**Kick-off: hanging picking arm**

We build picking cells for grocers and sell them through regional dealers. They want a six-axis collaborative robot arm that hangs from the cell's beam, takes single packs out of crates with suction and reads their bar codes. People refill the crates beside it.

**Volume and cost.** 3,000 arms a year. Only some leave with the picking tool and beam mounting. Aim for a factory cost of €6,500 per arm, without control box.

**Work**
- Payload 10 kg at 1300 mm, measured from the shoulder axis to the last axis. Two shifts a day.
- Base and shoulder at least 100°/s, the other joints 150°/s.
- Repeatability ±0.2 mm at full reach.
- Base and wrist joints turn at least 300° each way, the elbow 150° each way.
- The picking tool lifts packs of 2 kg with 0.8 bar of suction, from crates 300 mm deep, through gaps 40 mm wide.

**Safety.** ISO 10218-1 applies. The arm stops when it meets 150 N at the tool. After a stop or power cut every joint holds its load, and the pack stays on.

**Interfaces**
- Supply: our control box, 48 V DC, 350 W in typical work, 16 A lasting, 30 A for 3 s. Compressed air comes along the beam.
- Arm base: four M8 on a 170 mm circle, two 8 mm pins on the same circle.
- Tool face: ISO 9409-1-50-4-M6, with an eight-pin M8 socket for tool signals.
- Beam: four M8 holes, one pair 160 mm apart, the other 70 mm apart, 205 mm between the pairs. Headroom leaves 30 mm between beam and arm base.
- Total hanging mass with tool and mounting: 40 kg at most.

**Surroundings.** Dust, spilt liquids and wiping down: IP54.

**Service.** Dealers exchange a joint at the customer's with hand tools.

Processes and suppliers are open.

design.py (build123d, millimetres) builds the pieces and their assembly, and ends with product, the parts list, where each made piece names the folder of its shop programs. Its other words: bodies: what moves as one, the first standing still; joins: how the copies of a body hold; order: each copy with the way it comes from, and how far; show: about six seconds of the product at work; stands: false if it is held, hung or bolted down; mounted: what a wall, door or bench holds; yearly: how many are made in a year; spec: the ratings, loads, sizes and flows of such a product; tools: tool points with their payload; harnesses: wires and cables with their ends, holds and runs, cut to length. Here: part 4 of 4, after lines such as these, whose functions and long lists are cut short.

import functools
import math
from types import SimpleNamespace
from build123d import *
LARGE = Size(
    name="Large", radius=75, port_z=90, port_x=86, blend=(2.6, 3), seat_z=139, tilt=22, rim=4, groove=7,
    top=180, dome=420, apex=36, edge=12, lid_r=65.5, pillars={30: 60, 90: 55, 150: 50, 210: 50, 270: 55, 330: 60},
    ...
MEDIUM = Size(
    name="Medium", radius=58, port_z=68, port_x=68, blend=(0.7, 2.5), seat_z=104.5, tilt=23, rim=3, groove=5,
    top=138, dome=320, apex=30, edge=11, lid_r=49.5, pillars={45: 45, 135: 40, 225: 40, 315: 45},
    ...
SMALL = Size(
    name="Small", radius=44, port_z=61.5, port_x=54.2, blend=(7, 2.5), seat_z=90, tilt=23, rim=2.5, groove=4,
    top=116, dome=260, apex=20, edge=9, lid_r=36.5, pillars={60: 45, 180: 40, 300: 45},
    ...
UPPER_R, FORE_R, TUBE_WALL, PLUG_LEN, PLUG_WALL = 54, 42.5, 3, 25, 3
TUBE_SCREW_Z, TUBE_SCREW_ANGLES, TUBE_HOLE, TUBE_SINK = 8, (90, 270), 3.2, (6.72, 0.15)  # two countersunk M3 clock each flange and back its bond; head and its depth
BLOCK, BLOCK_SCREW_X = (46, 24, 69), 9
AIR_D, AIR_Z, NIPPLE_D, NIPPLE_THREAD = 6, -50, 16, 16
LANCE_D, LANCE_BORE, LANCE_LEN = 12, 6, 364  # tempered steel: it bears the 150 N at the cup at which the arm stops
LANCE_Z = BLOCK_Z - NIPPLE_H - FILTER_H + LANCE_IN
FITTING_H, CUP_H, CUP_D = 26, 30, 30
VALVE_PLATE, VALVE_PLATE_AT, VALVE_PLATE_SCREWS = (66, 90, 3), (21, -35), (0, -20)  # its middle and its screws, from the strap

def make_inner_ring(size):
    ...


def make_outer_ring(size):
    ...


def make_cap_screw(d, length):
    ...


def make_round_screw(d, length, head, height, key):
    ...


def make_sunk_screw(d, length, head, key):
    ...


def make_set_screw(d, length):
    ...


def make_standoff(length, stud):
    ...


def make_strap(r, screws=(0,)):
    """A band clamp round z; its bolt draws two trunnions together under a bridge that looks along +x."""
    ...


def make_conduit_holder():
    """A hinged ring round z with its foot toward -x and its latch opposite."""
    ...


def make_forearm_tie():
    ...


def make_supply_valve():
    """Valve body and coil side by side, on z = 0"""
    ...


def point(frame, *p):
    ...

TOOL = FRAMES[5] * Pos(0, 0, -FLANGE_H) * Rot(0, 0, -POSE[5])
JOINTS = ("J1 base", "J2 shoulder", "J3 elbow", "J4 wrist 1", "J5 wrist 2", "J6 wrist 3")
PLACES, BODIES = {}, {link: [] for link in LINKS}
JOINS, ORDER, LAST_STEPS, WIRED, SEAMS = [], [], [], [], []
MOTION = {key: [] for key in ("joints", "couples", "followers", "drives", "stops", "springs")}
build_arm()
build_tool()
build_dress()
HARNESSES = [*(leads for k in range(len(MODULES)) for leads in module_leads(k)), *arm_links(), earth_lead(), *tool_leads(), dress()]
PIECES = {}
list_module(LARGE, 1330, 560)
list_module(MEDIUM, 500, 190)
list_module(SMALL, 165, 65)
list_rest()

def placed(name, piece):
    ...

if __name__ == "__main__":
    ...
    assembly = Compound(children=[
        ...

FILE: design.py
        *placed("Conduit holder", make_conduit_holder()),  # Conduit holder
        *placed("Strap screw", make_round_screw(6, 12, 10.5, 3.3, 4)),  # Strap screw
        *placed("Forearm strap", make_strap(FORE_R)),  # Forearm strap
        *placed("Plate strap", make_strap(FORE_R, VALVE_PLATE_SCREWS)),  # Plate strap
        *placed("Supply valve", make_supply_valve()),  # Supply valve
        *placed("Forearm tie", make_forearm_tie()),  # Forearm tie
        *placed("Tube screw", make_sunk_screw(3, 6, TUBE_SINK[0], 2)),  # Tube screw
        *placed("Bearing 6702 inner ring", make_inner_ring(SMALL.steady)),  # Bearing 6702 inner ring
        *placed("Bearing 6702 outer ring", make_outer_ring(SMALL.steady)),  # Bearing 6702 outer ring
        *placed("Bearing 6703 inner ring", make_inner_ring(MEDIUM.steady)),  # Bearing 6703 inner ring
        *placed("Bearing 6703 outer ring", make_outer_ring(MEDIUM.steady)),  # Bearing 6703 outer ring
        *placed("Bearing 6704 inner ring", make_inner_ring(LARGE.steady)),  # Bearing 6704 inner ring
        *placed("Bearing 6704 outer ring", make_outer_ring(LARGE.steady)),  # Bearing 6704 outer ring
        *placed("Bearing 6804 inner ring", make_inner_ring(SMALL.rear)),  # Bearing 6804 inner ring
        *placed("Bearing 6804 outer ring", make_outer_ring(SMALL.rear)),  # Bearing 6804 outer ring
        *placed("Bearing 6805 inner ring", make_inner_ring(SMALL.front)),  # Bearing 6805 inner ring
        *placed("Bearing 6805 outer ring", make_outer_ring(SMALL.front)),  # Bearing 6805 outer ring
        *placed("Bearing 6806 inner ring", make_inner_ring(LARGE.rear)),  # Bearing 6806 inner ring
        *placed("Bearing 6806 outer ring", make_outer_ring(LARGE.rear)),  # Bearing 6806 outer ring
        *placed("Bearing 6807 inner ring", make_inner_ring(LARGE.front)),  # Bearing 6807 inner ring
        *placed("Bearing 6807 outer ring", make_outer_ring(LARGE.front)),  # Bearing 6807 outer ring
        *placed("Button screw M3x6", make_round_screw(3, 6, 5.7, 1.65, 2)),  # Button screw M3x6
        *placed("Button screw M3x8", make_round_screw(3, 8, 5.7, 1.65, 2)),  # Button screw M3x8
        *placed("Cap screw M2.5x6", make_cap_screw(2.5, 6)),  # Cap screw M2.5x6
        *placed("Cap screw M3x10", make_cap_screw(3, 10)),  # Cap screw M3x10
        *placed("Cap screw M3x20", make_cap_screw(3, 20)),  # Cap screw M3x20
        *placed("Cap screw M3x25", make_cap_screw(3, 25)),  # Cap screw M3x25
        *placed("Cap screw M3x6", make_cap_screw(3, 6)),  # Cap screw M3x6
        *placed("Cap screw M3x8", make_cap_screw(3, 8)),  # Cap screw M3x8
        *placed("Cap screw M4x10", make_cap_screw(4, 10)),  # Cap screw M4x10
        *placed("Cap screw M4x30", make_cap_screw(4, 30)),  # Cap screw M4x30
        *placed("Cap screw M5x16", make_cap_screw(5, 16)),  # Cap screw M5x16
        *placed("Cap screw M5x40", make_cap_screw(5, 40)),  # Cap screw M5x40
        *placed("Cap screw M6x12", make_cap_screw(6, 12)),  # Cap screw M6x12
        *placed("Cap screw M6x16", make_cap_screw(6, 16)),  # Cap screw M6x16
        *placed("Cap screw M8x25", make_cap_screw(8, 25)),  # Cap screw M8x25
        *placed("Lid pillar 40", make_standoff(40, 6)),  # Lid pillar 40
        *placed("Lid pillar 45", make_standoff(45, 6)),  # Lid pillar 45
        *placed("Lid pillar 50", make_standoff(50, 6)),  # Lid pillar 50
        *placed("Lid pillar 55", make_standoff(55, 6)),  # Lid pillar 55
        *placed("Lid pillar 60", make_standoff(60, 6)),  # Lid pillar 60
        *placed("Set screw M3x3", make_set_screw(3, 3)),  # Set screw M3x3
        *placed("Set screw M4x10", make_set_screw(4, 10)),  # Set screw M4x10
        *placed("Set screw M4x12", make_set_screw(4, 12)),  # Set screw M4x12
        *placed("Set screw M4x16", make_set_screw(4, 16)),  # Set screw M4x16
    ])

WORK = [((0, -17, 11, 6, 0, 0), 0.8), ((-25, -29.5, 42, -12.5, 0, -60), 1.1), ((-25, -22, 42, -20, 0, -60), 0.6), ((-25, -29.5, 42, -12.5, 0, -60), 0.6),
        ((15, -20, 70, -100, 35, 30), 1.4), ((0, -17, 11, 6, 0, 0), 1.2), ((0, 0, 0, 0, 0, 0), 0.7)]
product = {
    "name": "Six-axis collaborative arm, 10 kg, with suction lance",
    "yearly": 3000,  # arms; a cell's tool, beam plate and outrigger are made in far smaller numbers
    "pieces": PIECES, "bodies": BODIES, "joins": JOINS, **MOTION, "harnesses": HARNESSES, "order": ORDER,
    "tools": [{"on": "Tool flange-1", "at": point(TOOL, 0, 0, 0), "payload_kg": 10}],  # and the cup lifts 2 kg
    "stands": False, "mounted": ["Beam plate-1"],
    "show": [{"move": dict(zip(JOINTS, angles)), "seconds": seconds} for angles, seconds in WORK],
    # 28.9 kg of arm; tool, beam plate and dress are an estimate
    "spec": {"grams": 28900 + 5800, "volts": 48, "watts": 350, "ip": 54, "mates": [["Tool flange-1", "PCD 50"], ["Base-1", "PCD 170"]],
             "flows": [{"of": "air", "bar": 0.8, "in": point(TOOL, 0, 0, LANCE_Z - LANCE_LEN - FITTING_H),  # 0.8 bar of suction
                        "out": point(TOOL, 0, 3 - BLOCK[1] / 2, AIR_Z), "bore": 4}]},
}
